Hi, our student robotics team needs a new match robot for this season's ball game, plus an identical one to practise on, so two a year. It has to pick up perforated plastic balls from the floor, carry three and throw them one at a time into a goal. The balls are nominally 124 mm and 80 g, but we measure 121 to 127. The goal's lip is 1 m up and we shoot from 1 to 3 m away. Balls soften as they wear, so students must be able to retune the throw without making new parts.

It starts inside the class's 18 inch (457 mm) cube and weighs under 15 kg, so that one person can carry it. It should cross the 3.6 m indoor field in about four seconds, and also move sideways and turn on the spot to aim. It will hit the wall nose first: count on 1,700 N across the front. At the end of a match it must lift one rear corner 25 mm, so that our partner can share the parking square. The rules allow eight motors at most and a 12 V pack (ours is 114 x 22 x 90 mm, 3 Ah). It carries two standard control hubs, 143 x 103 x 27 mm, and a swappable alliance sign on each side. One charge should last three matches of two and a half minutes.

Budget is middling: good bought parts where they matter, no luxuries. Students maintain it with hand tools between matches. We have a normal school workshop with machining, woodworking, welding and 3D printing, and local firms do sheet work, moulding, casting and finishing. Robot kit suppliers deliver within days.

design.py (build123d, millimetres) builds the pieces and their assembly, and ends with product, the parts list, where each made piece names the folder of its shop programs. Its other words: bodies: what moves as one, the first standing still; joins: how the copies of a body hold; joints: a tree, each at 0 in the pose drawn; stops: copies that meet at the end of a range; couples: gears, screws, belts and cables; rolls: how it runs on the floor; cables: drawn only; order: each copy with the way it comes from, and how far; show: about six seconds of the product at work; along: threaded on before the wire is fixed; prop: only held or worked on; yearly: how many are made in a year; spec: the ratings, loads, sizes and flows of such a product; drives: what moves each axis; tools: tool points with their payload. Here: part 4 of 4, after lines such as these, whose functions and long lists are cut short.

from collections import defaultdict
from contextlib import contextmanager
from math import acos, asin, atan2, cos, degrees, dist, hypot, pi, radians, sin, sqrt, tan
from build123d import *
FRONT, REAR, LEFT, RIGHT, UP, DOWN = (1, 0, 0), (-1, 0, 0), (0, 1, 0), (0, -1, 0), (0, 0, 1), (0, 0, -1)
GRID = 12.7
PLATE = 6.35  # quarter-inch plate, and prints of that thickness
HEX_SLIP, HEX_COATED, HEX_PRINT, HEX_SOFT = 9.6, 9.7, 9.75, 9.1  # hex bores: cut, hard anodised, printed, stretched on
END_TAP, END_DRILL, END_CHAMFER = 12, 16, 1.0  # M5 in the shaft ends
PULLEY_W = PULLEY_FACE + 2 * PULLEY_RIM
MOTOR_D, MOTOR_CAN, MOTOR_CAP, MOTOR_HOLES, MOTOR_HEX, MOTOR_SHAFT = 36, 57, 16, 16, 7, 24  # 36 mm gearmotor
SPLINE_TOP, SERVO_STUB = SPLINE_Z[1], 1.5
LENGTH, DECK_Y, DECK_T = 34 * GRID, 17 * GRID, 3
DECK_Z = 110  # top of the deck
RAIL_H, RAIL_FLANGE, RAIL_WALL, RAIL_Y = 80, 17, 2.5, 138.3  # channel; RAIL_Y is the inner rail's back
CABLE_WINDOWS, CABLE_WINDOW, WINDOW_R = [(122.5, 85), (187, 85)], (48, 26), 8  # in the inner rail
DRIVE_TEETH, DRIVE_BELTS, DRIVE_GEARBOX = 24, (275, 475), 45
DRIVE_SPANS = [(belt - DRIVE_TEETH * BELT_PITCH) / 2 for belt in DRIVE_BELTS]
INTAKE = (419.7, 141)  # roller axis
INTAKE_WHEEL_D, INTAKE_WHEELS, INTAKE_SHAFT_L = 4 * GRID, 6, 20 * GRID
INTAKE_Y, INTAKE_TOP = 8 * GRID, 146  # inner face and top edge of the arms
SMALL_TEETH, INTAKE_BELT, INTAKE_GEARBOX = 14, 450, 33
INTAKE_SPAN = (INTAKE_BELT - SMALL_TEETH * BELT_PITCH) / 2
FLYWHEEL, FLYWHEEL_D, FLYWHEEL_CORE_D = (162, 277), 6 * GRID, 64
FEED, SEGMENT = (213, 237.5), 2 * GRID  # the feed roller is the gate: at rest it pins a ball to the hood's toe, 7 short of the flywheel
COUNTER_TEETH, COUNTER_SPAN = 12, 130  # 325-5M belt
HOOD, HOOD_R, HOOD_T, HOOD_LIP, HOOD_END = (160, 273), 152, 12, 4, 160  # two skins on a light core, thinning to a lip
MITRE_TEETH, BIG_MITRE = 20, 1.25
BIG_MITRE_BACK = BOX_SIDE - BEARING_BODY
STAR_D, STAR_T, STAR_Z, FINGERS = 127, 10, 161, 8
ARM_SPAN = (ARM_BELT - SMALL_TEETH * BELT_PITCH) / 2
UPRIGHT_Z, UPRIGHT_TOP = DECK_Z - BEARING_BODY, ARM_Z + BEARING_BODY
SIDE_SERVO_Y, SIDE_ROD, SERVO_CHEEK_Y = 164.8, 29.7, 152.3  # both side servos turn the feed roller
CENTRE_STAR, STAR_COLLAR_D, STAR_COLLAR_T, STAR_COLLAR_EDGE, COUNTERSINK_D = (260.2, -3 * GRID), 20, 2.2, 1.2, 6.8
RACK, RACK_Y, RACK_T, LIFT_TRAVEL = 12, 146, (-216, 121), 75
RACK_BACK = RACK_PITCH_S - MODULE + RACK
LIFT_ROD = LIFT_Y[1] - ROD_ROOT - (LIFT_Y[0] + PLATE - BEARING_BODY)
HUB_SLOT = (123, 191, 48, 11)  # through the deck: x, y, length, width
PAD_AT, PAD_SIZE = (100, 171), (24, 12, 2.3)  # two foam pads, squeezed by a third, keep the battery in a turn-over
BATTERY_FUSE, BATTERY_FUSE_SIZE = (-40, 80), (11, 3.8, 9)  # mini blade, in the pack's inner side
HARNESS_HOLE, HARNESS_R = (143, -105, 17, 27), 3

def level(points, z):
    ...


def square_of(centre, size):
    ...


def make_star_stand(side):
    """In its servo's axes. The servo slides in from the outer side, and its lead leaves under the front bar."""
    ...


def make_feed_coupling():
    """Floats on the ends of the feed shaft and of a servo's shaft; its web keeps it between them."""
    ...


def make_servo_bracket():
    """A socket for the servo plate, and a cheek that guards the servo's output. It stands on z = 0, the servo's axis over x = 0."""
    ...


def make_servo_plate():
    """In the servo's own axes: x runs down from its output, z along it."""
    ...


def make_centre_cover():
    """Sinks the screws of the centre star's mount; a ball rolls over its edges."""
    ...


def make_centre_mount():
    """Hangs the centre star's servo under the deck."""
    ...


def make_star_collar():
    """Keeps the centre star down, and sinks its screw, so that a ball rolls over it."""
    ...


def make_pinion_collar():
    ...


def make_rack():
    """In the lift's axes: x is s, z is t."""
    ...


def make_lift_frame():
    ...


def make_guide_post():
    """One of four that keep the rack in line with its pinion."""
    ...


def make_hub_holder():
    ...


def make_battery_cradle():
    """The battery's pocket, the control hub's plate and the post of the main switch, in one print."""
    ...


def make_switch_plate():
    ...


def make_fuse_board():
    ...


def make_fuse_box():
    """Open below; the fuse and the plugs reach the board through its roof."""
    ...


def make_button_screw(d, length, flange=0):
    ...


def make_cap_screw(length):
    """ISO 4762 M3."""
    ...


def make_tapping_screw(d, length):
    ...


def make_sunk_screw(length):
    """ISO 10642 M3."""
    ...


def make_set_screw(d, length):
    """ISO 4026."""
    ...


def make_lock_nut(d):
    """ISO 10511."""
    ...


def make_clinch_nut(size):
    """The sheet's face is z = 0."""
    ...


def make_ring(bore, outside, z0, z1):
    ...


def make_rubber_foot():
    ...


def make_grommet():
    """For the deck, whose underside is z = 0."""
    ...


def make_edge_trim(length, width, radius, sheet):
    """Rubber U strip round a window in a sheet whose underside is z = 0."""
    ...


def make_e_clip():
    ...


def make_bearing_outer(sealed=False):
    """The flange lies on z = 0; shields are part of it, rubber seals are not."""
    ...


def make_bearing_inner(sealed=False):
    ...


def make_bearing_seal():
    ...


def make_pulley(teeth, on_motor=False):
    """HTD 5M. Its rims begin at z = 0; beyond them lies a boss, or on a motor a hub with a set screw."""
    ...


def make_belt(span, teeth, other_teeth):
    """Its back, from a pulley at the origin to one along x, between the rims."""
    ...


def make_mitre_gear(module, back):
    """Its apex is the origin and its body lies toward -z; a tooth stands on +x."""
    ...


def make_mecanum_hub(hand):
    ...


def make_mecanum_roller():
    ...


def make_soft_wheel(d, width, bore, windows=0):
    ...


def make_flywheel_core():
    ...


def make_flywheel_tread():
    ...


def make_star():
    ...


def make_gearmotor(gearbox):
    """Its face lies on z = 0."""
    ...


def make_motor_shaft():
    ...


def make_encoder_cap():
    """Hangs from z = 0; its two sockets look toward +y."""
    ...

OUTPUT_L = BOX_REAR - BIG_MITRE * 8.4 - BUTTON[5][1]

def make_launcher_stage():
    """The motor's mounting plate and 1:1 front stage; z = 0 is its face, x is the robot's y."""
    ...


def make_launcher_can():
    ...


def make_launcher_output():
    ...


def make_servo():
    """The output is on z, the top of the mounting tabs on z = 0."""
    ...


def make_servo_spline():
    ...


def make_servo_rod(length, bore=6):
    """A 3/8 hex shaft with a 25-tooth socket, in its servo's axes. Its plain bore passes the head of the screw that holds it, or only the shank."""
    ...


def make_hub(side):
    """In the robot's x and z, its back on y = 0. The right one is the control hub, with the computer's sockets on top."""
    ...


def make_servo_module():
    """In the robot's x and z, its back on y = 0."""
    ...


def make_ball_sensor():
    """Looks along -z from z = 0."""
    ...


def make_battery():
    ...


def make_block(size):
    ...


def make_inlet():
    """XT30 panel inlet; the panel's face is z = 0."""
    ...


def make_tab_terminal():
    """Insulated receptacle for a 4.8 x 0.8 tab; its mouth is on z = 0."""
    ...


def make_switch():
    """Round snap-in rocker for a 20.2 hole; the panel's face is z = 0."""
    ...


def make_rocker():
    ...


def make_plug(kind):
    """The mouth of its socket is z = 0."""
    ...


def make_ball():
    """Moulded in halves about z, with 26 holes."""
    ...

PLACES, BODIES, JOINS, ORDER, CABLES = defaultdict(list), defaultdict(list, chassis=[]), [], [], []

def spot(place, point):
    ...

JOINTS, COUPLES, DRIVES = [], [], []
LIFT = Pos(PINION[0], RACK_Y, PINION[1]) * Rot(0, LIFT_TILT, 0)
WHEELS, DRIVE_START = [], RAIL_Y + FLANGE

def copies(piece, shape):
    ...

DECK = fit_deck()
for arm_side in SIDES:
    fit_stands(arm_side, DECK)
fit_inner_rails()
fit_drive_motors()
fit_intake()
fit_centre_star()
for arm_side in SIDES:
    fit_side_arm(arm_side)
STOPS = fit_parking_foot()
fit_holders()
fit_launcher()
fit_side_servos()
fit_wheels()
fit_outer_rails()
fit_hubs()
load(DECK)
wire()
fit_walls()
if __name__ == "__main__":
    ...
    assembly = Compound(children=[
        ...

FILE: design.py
        *copies("Left star stand", make_star_stand(1)),  # Left star stand
        *copies("Right star stand", make_star_stand(-1)),  # Right star stand
        *copies("Feed coupling", make_feed_coupling()),  # Feed coupling
        *copies("Servo bracket", make_servo_bracket()),  # Servo bracket
        *copies("Servo plate", make_servo_plate()),  # Servo plate
        *copies("Centre cover", make_centre_cover()),  # Centre cover
        *copies("Star collar", make_star_collar()),  # Star collar
        *copies("Centre mount", make_centre_mount()),  # Centre mount
        *copies("Pinion collar", make_pinion_collar()),  # Pinion collar
        *copies("Rack", make_rack()),  # Rack
        *copies("Lift frame", make_lift_frame()),  # Lift frame
        *copies("Guide post", make_guide_post()),  # Guide post
        *copies("Hub holder", make_hub_holder()),  # Hub holder
        *copies("Battery cradle", make_battery_cradle()),  # Battery cradle
        *copies("Switch plate", make_switch_plate()),  # Switch plate
        *copies("Fuse board", make_fuse_board()),  # Fuse board
        *copies("Fuse box", make_fuse_box()),  # Fuse box
        *copies("Screw M4x12", make_button_screw(4, 12)),  # Screw M4x12
        *copies("Screw M4x16", make_button_screw(4, 16)),  # Screw M4x16
        *copies("Screw M5x20", make_button_screw(5, 20)),  # Screw M5x20
        *copies("Screw M5x35", make_button_screw(5, 35)),  # Screw M5x35
        *copies("Lock-patch screw M3x12", make_button_screw(3, 12)),  # Lock-patch screw M3x12
        *copies("Lock-patch screw M3x14", make_button_screw(3, 14)),  # Lock-patch screw M3x14
        *copies("Lock-patch screw M3x16", make_button_screw(3, 16)),  # Lock-patch screw M3x16
        *copies("Lock-patch screw M3x25", make_button_screw(3, 25)),  # Lock-patch screw M3x25
        *copies("Lock-patch screw M3x35", make_button_screw(3, 35)),  # Lock-patch screw M3x35
        *copies("Lock-patch screw M4x8", make_button_screw(4, 8)),  # Lock-patch screw M4x8
        *copies("Lock-patch screw M4x10", make_button_screw(4, 10)),  # Lock-patch screw M4x10
        *copies("Lock-patch screw M4x12", make_button_screw(4, 12)),  # Lock-patch screw M4x12
        *copies("Lock-patch sunk screw M3x20", make_sunk_screw(20)),  # Lock-patch sunk screw M3x20
        *copies("Lock-patch cap screw M3x5", make_cap_screw(5)),  # Lock-patch cap screw M3x5
        *copies("Lock-patch cap screw M3x8", make_cap_screw(8)),  # Lock-patch cap screw M3x8
        *copies("Lock-patch cap screw M3x16", make_cap_screw(16)),  # Lock-patch cap screw M3x16
        *copies("Tapping screw 2.9x9.5", make_tapping_screw(2.9, 9.5)),  # Tapping screw 2.9x9.5
        *copies("Tapping screw 2.9x13", make_tapping_screw(2.9, 13)),  # Tapping screw 2.9x13
        *copies("Tapping screw 4.2x19", make_tapping_screw(4.2, 19)),  # Tapping screw 4.2x19
        *copies("End screw", make_button_screw(5, 10, 11.8)),  # End screw
        *copies("Lock-patch set screw", make_set_screw(4, 4)),  # Lock-patch set screw
        *copies("Lock-patch set screw M3x6", make_set_screw(3, 6)),  # Lock-patch set screw M3x6
        *copies("Lock nut", make_lock_nut(4)),  # Lock nut
        *copies("Lock nut M5", make_lock_nut(5)),  # Lock nut M5
        *copies("Clinch nut M4", make_clinch_nut(4)),  # Clinch nut M4
        *copies("Clinch nut M5", make_clinch_nut(5)),  # Clinch nut M5
        *copies("Insert M3x6", make_ring(3, 4, -6, 0)),  # Insert M3x6
        *copies("Insert M4x5", make_ring(4, 5, -5, 0)),  # Insert M4x5
        *copies("Insert M4x8", make_ring(4, 5, -8, 0)),  # Insert M4x8
        *copies("Rail trim", make_edge_trim(*CABLE_WINDOW, WINDOW_R, RAIL_WALL)),  # Rail trim
        *copies("Deck trim", make_edge_trim(*HARNESS_HOLE[2:], HARNESS_R, DECK_T)),  # Deck trim
        *copies("Hub trim", make_edge_trim(*HUB_SLOT[2:], HARNESS_R, DECK_T)),  # Hub trim
        *copies("Grommet", make_grommet()),  # Grommet
        *copies("E-clip", make_e_clip()),  # E-clip
        *copies("Rubber foot", make_rubber_foot()),  # Rubber foot
        *copies("Bearing outer", make_bearing_outer()),  # Bearing outer
        *copies("Bearing inner", make_bearing_inner()),  # Bearing inner
        *copies("Sealed bearing outer", make_bearing_outer(sealed=True)),  # Sealed bearing outer
        *copies("Sealed bearing inner", make_bearing_inner(sealed=True)),  # Sealed bearing inner
        *copies("Bearing seal", make_bearing_seal()),  # Bearing seal
        *copies("Pulley 12T", make_pulley(COUNTER_TEETH)),  # Pulley 12T
        *copies("Pulley 14T", make_pulley(SMALL_TEETH)),  # Pulley 14T
        *copies("Pulley 24T", make_pulley(DRIVE_TEETH)),  # Pulley 24T
        *copies("Motor pulley 14T", make_pulley(SMALL_TEETH, on_motor=True)),  # Motor pulley 14T
        *copies("Motor pulley 24T", make_pulley(DRIVE_TEETH, on_motor=True)),  # Motor pulley 24T
        *copies("Rear drive belt", make_belt(DRIVE_SPANS[0], DRIVE_TEETH, DRIVE_TEETH)),  # Rear drive belt
        *copies("Front drive belt", make_belt(DRIVE_SPANS[1], DRIVE_TEETH, DRIVE_TEETH)),  # Front drive belt
        *copies("Intake belt", make_belt(INTAKE_SPAN, SMALL_TEETH, SMALL_TEETH)),  # Intake belt
        *copies("Arm belt", make_belt(ARM_SPAN, SMALL_TEETH, SMALL_TEETH)),  # Arm belt
        *copies("Launcher belt", make_belt(COUNTER_SPAN, SMALL_TEETH, COUNTER_TEETH)),  # Launcher belt
        *copies("Large mitre gear", make_mitre_gear(BIG_MITRE, BIG_MITRE_BACK)),  # Large mitre gear
        *copies("Mecanum hub A", make_mecanum_hub(1)),  # Mecanum hub A
        *copies("Mecanum roller A", make_mecanum_roller()),  # Mecanum roller A
        *copies("Mecanum hub B", make_mecanum_hub(-1)),  # Mecanum hub B
        *copies("Mecanum roller B", make_mecanum_roller()),  # Mecanum roller B
        *copies("Intake wheel", make_soft_wheel(INTAKE_WHEEL_D, GRID, HEX_SOFT, 8)),  # Intake wheel
        *copies("Flywheel wheel", make_flywheel_tread()),  # Flywheel wheel
        *copies("Flywheel core", make_flywheel_core()),  # Flywheel core
        *copies("Roller segment", make_soft_wheel(SEGMENT, SEGMENT, HEX_SLIP)),  # Roller segment
        *copies("Star", make_star()),  # Star
        *copies("Drive motor", make_gearmotor(DRIVE_GEARBOX)),  # Drive motor
        *copies("Drive motor cap", make_encoder_cap()),  # Drive motor cap
        *copies("Drive motor shaft", make_motor_shaft()),  # Drive motor shaft
        *copies("Intake motor", make_gearmotor(INTAKE_GEARBOX)),  # Intake motor
        *copies("Intake motor cap", make_encoder_cap()),  # Intake motor cap
        *copies("Intake motor shaft", make_motor_shaft()),  # Intake motor shaft
        *copies("Launcher motor", make_launcher_can()),  # Launcher motor
        *copies("Launcher motor stage", make_launcher_stage()),  # Launcher motor stage
        *copies("Launcher motor cap", make_encoder_cap()),  # Launcher motor cap
        *copies("Launcher motor shaft", make_launcher_output()),  # Launcher motor shaft
        *copies("Side servo", make_servo()),  # Side servo
        *copies("Side servo spline", make_servo_spline()),  # Side servo spline
        *copies("Star servo", make_servo()),  # Star servo
        *copies("Star servo spline", make_servo_spline()),  # Star servo spline
        *copies("Lift servo", make_servo()),  # Lift servo
        *copies("Lift servo spline", make_servo_spline()),  # Lift servo spline
        *copies("Side servo shaft", make_servo_rod(SIDE_ROD)),  # Side servo shaft
        *copies("Star servo shaft", make_servo_rod(UPRIGHT_TOP - STAR_Z)),  # Star servo shaft
        *copies("Centre servo shaft", make_servo_rod(STAR_T, 3.2)),  # Centre servo shaft
        *copies("Lift servo shaft", make_servo_rod(LIFT_ROD)),  # Lift servo shaft
        *copies("Control hub", make_hub(-1)),  # Control hub
        *copies("Expansion hub", make_hub(1)),  # Expansion hub
        *copies("Servo power module", make_servo_module()),  # Servo power module
        *copies("Ball sensor", make_ball_sensor()),  # Ball sensor
        *copies("Battery", make_battery()),  # Battery
        *copies("Battery fuse", make_block(BATTERY_FUSE_SIZE)),  # Battery fuse
        *copies("Battery pad", make_block(PAD_SIZE)),  # Battery pad
        *copies("Battery inlet", make_inlet()),  # Battery inlet
        *copies("Main switch", make_switch()),  # Main switch
        *copies("Main switch rocker", make_rocker()),  # Main switch rocker
        *copies("Tab terminal", make_tab_terminal()),  # Tab terminal
        *copies("Power plug", make_plug("Power plug")),  # Power plug
        *copies("Motor plug", make_plug("Motor plug")),  # Motor plug
        *copies("Sensor plug", make_plug("Sensor plug")),  # Sensor plug
        *copies("Bus plug", make_plug("Bus plug")),  # Bus plug
        *copies("Servo plug", make_plug("Servo plug")),  # Servo plug
        *copies("Ball", make_ball()),  # Ball
    ])


# ================================================================ the product
PRINT, ACETAL, BAR, GEAR_BAR, PROFILE, SHEET = "PETG", "acetal (POM)", "aluminium 6061-T6", "aluminium 7075-T6", "aluminium 6063-T6", "aluminium 5052-H32"
YELLOW, WHITE, GREY, DARK, BLACK = "#ffdc14 plastic", "white plastic", "#a8a8a2 plastic", "#555553 plastic", "black plastic"
ALU, TREAD, CASE = "aluminium", "#6a6a68 rubber", "#7c7c78 plastic"
BEARING, SEALED_BEARING = "flanged ball bearing FR6-ZZ, 3/8 hex bore", "flanged ball bearing FR6-2RS, 3/8 hex bore"
DRIVE_MOTOR = "brushed DC motor 12 V with 19.2:1 gearhead, 312 rpm, 2.4 N m stall, with encoder and suppression"
ROLLER_MOTOR = "brushed DC motor 12 V with 5.2:1 gearhead, 1150 rpm, 0.8 N m stall, with encoder and suppression"
LAUNCHER_MOTOR = "brushed motor 12 V, 6000 rpm, 0.105 N m stall, with 28-count encoder and suppression"
FEED_SERVO, STAR_SERVO = "continuous servo 6 V, 0.46 N m, 230 rpm", "continuous servo 6 V, 0.8 N m, 115 rpm"
FLYWHEEL_WHEEL = "wheel 3 in x 1/2 in, 60A urethane tread bonded on a polycarbonate core, 3/8 hex bore, 7000 rpm"
PACK = "NiMH battery pack 12 V 3 Ah, ten cells, with 20 A blade fuse in its plus lead"
TURNS_SERVO, MAIN_SWITCH = "five-turn servo 6 V, 2.1 N m, with potentiometer", "round rocker switch 12 V 20 A"


def thread(d, start, way, length, male=False):
    return {"male": male, "d": d, "pitch": {3: 0.5, 4: 0.7, 5: 0.8, 6: 1}[d], "from": start, "to": tuple(Vector(start) + Vector(way) * length)}


def made(folder, material, finish):
    return {"folder": folder, "material": material, "finish": finish}


def bought(name, material, finish, grams, *threads):
    return {"bought": name, "material": material, "finish": finish, "grams": grams, **({"threads": threads} if threads else {})}


MOTOR_THREADS = [thread(4, point, DOWN, 10) for point in level(square_of((0, 0), MOTOR_HOLES), 0)]

SQUEEZE, FOOT_LOAD, KNOCK = 150, 60, 850  # newtons: a ball at the tightest setting, estimated; half the robot's weight; each intake arm against a wall

product = {
    "name": "Competition ball-collecting robot",
    "yearly": 2,  # a team's match robot and its practice twin
    "pieces": {
        "Deck": made("deck", SHEET, "white paint"),
        "Inner rail": made("inner_rail", PROFILE, ALU),
        "Outer rail": made("outer_rail", PROFILE, ALU),
        "Cross channel": made("cross_channel", PROFILE, ALU),
        "Standoff": made("standoff", BAR, ALU),
        "Axle": made("axle", BAR, ALU),
        "Intake shaft": made("intake_shaft", BAR, ALU),
        "Flywheel shaft": made("flywheel_shaft", BAR, ALU),
        "Hood roller shaft": made("hood_roller_shaft", BAR, ALU),
        "Countershaft": made("countershaft", BAR, ALU),
        "Feed shaft": made("feed_shaft", BAR, ALU),
        "Upright shaft": made("upright_shaft", BAR, ALU),
        "Short spacer": made("short_spacer", PRINT, WHITE),
        "Roller spacer": made("roller_spacer", PRINT, WHITE),
        "Half-inch spacer": made("half_inch_spacer", PRINT, WHITE),
        "Box spacer": made("box_spacer", PRINT, WHITE),
        "Intake shim": made("intake_shim", PRINT, WHITE),
        "Root spacer": made("root_spacer", PRINT, WHITE),
        "Star spacer": made("star_spacer", PRINT, WHITE),
        "Hood gear": made("hood_gear", GEAR_BAR, ALU),  # both hard anodised, and greased
        "Counter gear": made("counter_gear", GEAR_BAR, ALU),
        "Pinion": made("pinion", BAR, ALU),
        "Left side wall": made("left_side_wall", "HDPE", WHITE),
        "Right side wall": made("right_side_wall", "HDPE", WHITE),
        "Leaning panel": made("leaning_panel", PRINT, DARK),
        "Left rear wall": made("left_rear_wall", PRINT, WHITE),
        "Right rear wall": made("right_rear_wall", PRINT, WHITE),
        "Left sign frame": made("left_sign_frame", PRINT, YELLOW),
        "Right sign frame": made("right_sign_frame", PRINT, YELLOW),
        "Alliance sign": made("alliance_sign", "ABS", WHITE),
        "Ramp": made("ramp", PRINT, YELLOW),
        "Left intake arm": made("left_intake_arm", PRINT, YELLOW),
        "Right intake arm": made("right_intake_arm", PRINT, YELLOW),
        "Left launcher plate": made("left_launcher_plate", "HDPE", WHITE),
        "Right launcher plate": made("right_launcher_plate", "HDPE", WHITE),
        "Left cheek": made("left_cheek", PRINT, YELLOW),
        "Right cheek": made("right_cheek", PRINT, YELLOW),
        "Cheek bush": made("cheek_bush", PRINT, BLACK),
        "Left stop block": made("left_stop_block", PRINT, WHITE),
        "Right stop block": made("right_stop_block", PRINT, WHITE),
        "Hood": made("hood", PRINT, YELLOW),
        "Hood cover": made("hood_cover", PRINT, YELLOW),
        "Gear bracket": made("gear_bracket", PRINT, YELLOW),
        "Bevel box": made("bevel_box", BAR, ALU),
        "Box backing": made("box_backing", SHEET, ALU),
        "Box plug": made("box_plug", ACETAL, DARK),
        "Arm plate": made("arm_plate", ACETAL, WHITE),
        "Arm stand": made("arm_stand", PRINT, YELLOW),
        "Left star stand": made("left_star_stand", PRINT, YELLOW),
        "Right star stand": made("right_star_stand", PRINT, YELLOW),
        "Feed coupling": made("feed_coupling", PRINT, WHITE),
        "Servo bracket": made("servo_bracket", PRINT, YELLOW),
        "Servo plate": made("servo_plate", PRINT, DARK),
        "Centre cover": made("centre_cover", PRINT, YELLOW),
        "Star collar": made("star_collar", BAR, "dark grey aluminium"),
        "Centre mount": made("centre_mount", PRINT, YELLOW),
        "Pinion collar": made("pinion_collar", PRINT, DARK),
        "Rack": made("rack", BAR, ALU),
        "Lift frame": made("lift_frame", PRINT, YELLOW),
        "Guide post": made("guide_post", ACETAL, WHITE),
        "Hub holder": made("hub_holder", PRINT, YELLOW),
        "Battery cradle": made("battery_cradle", PRINT, YELLOW),
        "Switch plate": made("switch_plate", PRINT, YELLOW),
        "Fuse board": made("fuse_board", "FR4", BLACK),
        "Fuse box": made("fuse_box", PRINT, GREY),
        "Screw M4x12": {"bought": "ISO7380 M4x12"},
        "Screw M4x16": {"bought": "ISO7380 M4x16"},
        "Screw M5x20": {"bought": "ISO7380 M5x20"},
        "Screw M5x35": {"bought": "ISO7380 M5x35"},
        "Lock-patch screw M3x12": {"bought": "ISO7380 M3x12"},
        "Lock-patch screw M3x14": {"bought": "ISO7380 M3x14"},
        "Lock-patch screw M3x16": {"bought": "ISO7380 M3x16"},
        "Lock-patch screw M3x25": {"bought": "ISO7380 M3x25"},
        "Lock-patch screw M3x35": {"bought": "ISO7380 M3x35"},
        "Lock-patch screw M4x8": {"bought": "ISO7380 M4x8"},
        "Lock-patch screw M4x10": {"bought": "ISO7380 M4x10"},
        "Lock-patch screw M4x12": {"bought": "ISO7380 M4x12"},
        "Lock-patch sunk screw M3x20": {"bought": "ISO10642 M3x20"},
        "Lock-patch cap screw M3x5": {"bought": "ISO4762 M3x5"},
        "Lock-patch cap screw M3x8": {"bought": "ISO4762 M3x8"},
        "Lock-patch cap screw M3x16": {"bought": "ISO4762 M3x16"},
        "Tapping screw 2.9x9.5": {"bought": "TAPPING 2.9x9.5"},
        "Tapping screw 2.9x13": {"bought": "TAPPING 2.9x13"},
        "Tapping screw 4.2x19": {"bought": "TAPPING 4.2x19"},
        "End screw": bought("flanged button head screw M5 x 10, ISO 7380-2, with nylon locking patch", "steel", "zinc steel", 2.8, thread(5, (0, 0, 0), DOWN, 10, True)),
        "Lock-patch set screw": {"bought": "ISO4026 M4x4"},
        "Lock-patch set screw M3x6": {"bought": "ISO4026 M3x6"},
        "Lock nut": {"bought": "ISO10511 M4"},
        "Lock nut M5": {"bought": "ISO7040 M5"},
        "Clinch nut M4": {"bought": "CLINCH M4"},
        "Clinch nut M5": {"bought": "CLINCH M5"},
        "Insert M3x6": {"bought": "INSERT M3x6"},
        "Insert M4x5": {"bought": "INSERT M4x5"},
        "Insert M4x8": {"bought": "INSERT M4x8"},
        "Rail trim": bought("grommet strip for 2.5 mm sheet, cut to 134", "rubber", "black rubber", 1),
        "Deck trim": bought("grommet strip for 3 mm sheet, cut to 83", "rubber", "black rubber", 0.7),
        "Hub trim": bought("grommet strip for 3 mm sheet, cut to 113", "rubber", "black rubber", 0.9),
        "Grommet": bought("split grommet for a 9 hole in 3 mm sheet", "rubber", "black rubber", 0.3),
        "E-clip": {"bought": "DIN6799 8"},
        "Rubber foot": {"bought": "FOOT 10x3"},
        "Bearing outer": bought(BEARING, "steel", "dark grey steel", 8),
        "Bearing inner": bought(BEARING, "steel", "steel", 3),
        "Sealed bearing outer": bought(SEALED_BEARING, "steel", "steel", 6),
        "Sealed bearing inner": bought(SEALED_BEARING, "steel", "steel", 3),
        "Bearing seal": bought(SEALED_BEARING, "steel", DARK, 2),
        "Pulley 12T": bought("timing pulley HTD 5M, 12 teeth, 9 wide, 3/8 hex bore", "aluminium", BLACK, 5),
        "Pulley 14T": bought("timing pulley HTD 5M, 14 teeth, 9 wide, 3/8 hex bore", "aluminium", BLACK, 7),
        "Pulley 24T": bought("timing pulley HTD 5M, 24 teeth, 9 wide, 3/8 hex bore", "aluminium", BLACK, 24),
        "Motor pulley 14T": bought("timing pulley HTD 5M, 14 teeth, 9 wide, 7 hex bore with set screw hub", "aluminium", BLACK, 10, thread(4, (8, 0, PULLEY_W + 3), REAR, 4.5)),
        "Motor pulley 24T": bought("timing pulley HTD 5M, 24 teeth, 9 wide, 7 hex bore with set screw hub", "aluminium", BLACK, 28, thread(4, (8, 0, PULLEY_W + 3), REAR, 4.5)),
        "Rear drive belt": bought("toothed belt HTD 275-5M-9", "rubber", BLACK, 9),
        "Front drive belt": bought("toothed belt HTD 475-5M-9", "rubber", BLACK, 16),
        "Intake belt": bought("toothed belt HTD 450-5M-9", "rubber", WHITE, 15),
        "Arm belt": bought("toothed belt HTD 425-5M-9", "rubber", DARK, 14),
        "Launcher belt": bought("toothed belt HTD 325-5M-9", "rubber", WHITE, 11),
        "Large mitre gear": bought("mitre gear, hardened steel, module 1.25, 20 teeth, 3/8 hex bore", "steel", "steel", 17),
        "Mecanum hub A": bought("mecanum wheel 96 x 38, hand A, 3/8 hex bore", "steel", "#ffdc14 paint", 137),
        "Mecanum roller A": bought("mecanum wheel 96 x 38, hand A, 3/8 hex bore", "rubber", "dark grey rubber", 7),
        "Mecanum hub B": bought("mecanum wheel 96 x 38, hand B, 3/8 hex bore", "steel", "#ffdc14 paint", 137),
        "Mecanum roller B": bought("mecanum wheel 96 x 38, hand B, 3/8 hex bore", "rubber", "dark grey rubber", 7),
        "Intake wheel": bought("compliant wheel 2 in x 1/2 in, 35A, 3/8 hex bore", "TPU", TREAD, 17),
        "Flywheel wheel": bought(FLYWHEEL_WHEEL, "TPU", TREAD, 21),
        "Flywheel core": bought(FLYWHEEL_WHEEL, "polycarbonate", DARK, 27),
        "Roller segment": bought("roller 1 in x 1 in, 50A, 3/8 hex bore", "TPU", TREAD, 12),
        "Star": bought("compliant star 5 in, eight fingers, 60A, 3/8 hex bore", "TPU", "#bdbdb5 rubber", 39),
        "Drive motor": bought(DRIVE_MOTOR, "steel", "steel", 320, *MOTOR_THREADS),
        "Drive motor cap": bought(DRIVE_MOTOR, "ABS", BLACK, 15),
        "Drive motor shaft": bought(DRIVE_MOTOR, "steel", "steel", 15),
        "Intake motor": bought(ROLLER_MOTOR, "steel", "steel", 280, *MOTOR_THREADS),
        "Intake motor cap": bought(ROLLER_MOTOR, "ABS", BLACK, 15),
        "Intake motor shaft": bought(ROLLER_MOTOR, "steel", "steel", 15),
        "Launcher motor": bought(LAUNCHER_MOTOR, "steel", "steel", 215),
        "Launcher motor stage": bought(LAUNCHER_MOTOR, "PA6-GF30", DARK, 45),
        "Launcher motor cap": bought(LAUNCHER_MOTOR, "ABS", DARK, 15),
        "Launcher motor shaft": bought(LAUNCHER_MOTOR, "steel", "steel", 25, thread(5, (0, 0, OUTPUT_L), DOWN, END_TAP)),
        "Side servo": bought(FEED_SERVO, "PA6-GF30", "#6e6e6a plastic", 58),
        "Side servo spline": bought(FEED_SERVO, "steel", "steel", 1.7, thread(3, (0, 0, SPLINE_TOP), DOWN, 7.5)),
        "Star servo": bought(STAR_SERVO, "PA6-GF30", "#6e6e6a plastic", 58),
        "Star servo spline": bought(STAR_SERVO, "steel", "steel", 1.7, thread(3, (0, 0, SPLINE_TOP), DOWN, 7.5)),
        "Lift servo": bought(TURNS_SERVO, "PA6-GF30", "#6e6e6a plastic", 58),
        "Lift servo spline": bought(TURNS_SERVO, "steel", "steel", 1.7, thread(3, (0, 0, SPLINE_TOP), DOWN, 7.5)),
        "Side servo shaft": bought("25-tooth spline to 3/8 hex adapter, 34 long", "aluminium", ALU, 5),
        "Star servo shaft": bought("25-tooth spline to 3/8 hex adapter, 60 long", "aluminium", ALU, 9),
        "Centre servo shaft": bought("25-tooth spline to 3/8 hex adapter, 14 long", "aluminium", ALU, 3),
        "Lift servo shaft": bought("25-tooth spline to 3/8 hex adapter, 39 long", "aluminium", ALU, 6),
        "Control hub": bought("control hub 12 V: computer, radio, inertial sensor, 4 motor drivers of 10 A with encoder inputs, 6 servo outputs", "ABS", CASE, 230),
        "Expansion hub": bought("expansion hub 12 V: RS485, 4 motor drivers of 10 A with encoder inputs, 6 servo outputs", "ABS", CASE, 205),
        "Servo power module": bought("servo power module 12 V to 6 V 15 A, RS485, 6 servo outputs", "ABS", CASE, 55),
        "Ball sensor": bought("time-of-flight distance sensor 3.3 V, I2C", "ABS", BLACK, 8),
        "Battery": bought(PACK, "steel", CASE, 566),
        "Battery fuse": bought(PACK, "PA6", YELLOW, 1),
        "Battery pad": bought("self-adhesive foam pad 24 x 12 x 2.3", "foam", "black rubber", 0.1),
        "Battery inlet": bought("XT30 panel inlet", "PA6", "#e0b400 plastic", 2),
        "Main switch": bought(MAIN_SWITCH, "PA6", DARK, 6),
        "Main switch rocker": bought(MAIN_SWITCH, "PA6", WHITE, 1),
        "Tab terminal": bought("insulated crimp receptacle 4.8 x 0.8, 14 AWG", "PA6", "#2050c0 plastic", 0.7),
        "Power plug": bought("XT30 cable plug", "PA6", "#e0b400 plastic", 1),
        "Motor plug": bought("JST VH plug, 2 ways", "PA6", WHITE, 0.8),
        "Sensor plug": bought("JST PH plug, 4 ways", "PA6", WHITE, 0.4),
        "Bus plug": bought("JST PH plug, 3 ways", "PA6", WHITE, 0.3),
        "Servo plug": bought("keyed servo plug, 3 ways", "PA6", BLACK, 0.4),
        "Ball": {**bought("perforated game ball, 5 in", "PP", "#00b400 plastic", 80), "prop": True},
    },
    "bodies": BODIES,
    "joins": JOINS,
    "joints": JOINTS,
    "stops": STOPS,
    "couples": COUPLES,
    "drives": DRIVES,
    "rolls": {"along": FRONT, "wheels": WHEELS},  # it also runs sideways and turns on the spot, which is how it aims
    "tools": [{"on": "Deck-1", "at": (CENTRE_STAR[0] - 40, 0, DECK_Z), "payload_kg": 0.24}],
    # 12 V, 20 A: battery with its own 20 A fuse - inlet - main switch, which is the stop circuit - J1 - J2 control hub, J3 expansion hub; F1, 10 A - J4 servo power module.
    # 6 V, 15 A: servo power module - both side servos, the three star servos and the lift servo, 2 A each at stall; it takes its orders from the expansion hub by RS485.
    # Control hub, 10 A a driver: both right drive motors and the launcher motor, each with a power pair and an encoder lead.
    # Expansion hub, 10 A a driver: both left drive motors and the intake motor, likewise; and at 3.3 V the ball sensor, which stops the feed roller. RS485 links the hubs. No axis has a brake.
    "cables": CABLES,
    "order": ORDER,
    "show": [
        {"move": {"ball 3": 14}, "seconds": 0.2},
        {"move": {"roll": 400, "intake": 1620, "left star": -360, "right star": 360, "centre star": 360}, "seconds": 1.8, "steady": True},
        {"move": {"roll": 150, "flywheel": 720}, "seconds": 1},
        {"move": {"flywheel": 2520, "feed roller": 720, "centre star": 720, "left star": -720, "right star": 720}, "seconds": 1.7, "steady": True},
        {"move": {"ball 3": 0}, "seconds": 0.2},
        {"move": {"pinion": 195}, "seconds": 0.9},
        {"move": {"pinion": 0}, "seconds": 0.6},
    ],
    "spec": {
        "size": [456, 444.5, None],
        "grams": 11600,
        "volts": 12, "watts": 150, "run_hours": 0.15,  # estimates: the mean draw, over three matches
        "loads": [
            {"on": "Hood-1", "newtons": SQUEEZE, "way": REAR, "at": (HOOD[0] - HOOD_R, 0, HOOD[1])},
            {"on": "Flywheel shaft-1", "newtons": SQUEEZE, "way": FRONT, "at": (FLYWHEEL[0], 0, FLYWHEEL[1])},
            {"on": "Left intake arm-1", "newtons": KNOCK, "way": REAR, "at": (INTAKE[0] + INTAKE_WHEEL_D / 2, INTAKE_Y + PLATE / 2, INTAKE[1])},
            {"on": "Rack-1", "newtons": FOOT_LOAD, "way": UP, "at": spot(LIFT, (RACK_BACK - RACK / 2, 0, RACK_T[0]))},
        ],
    },
}
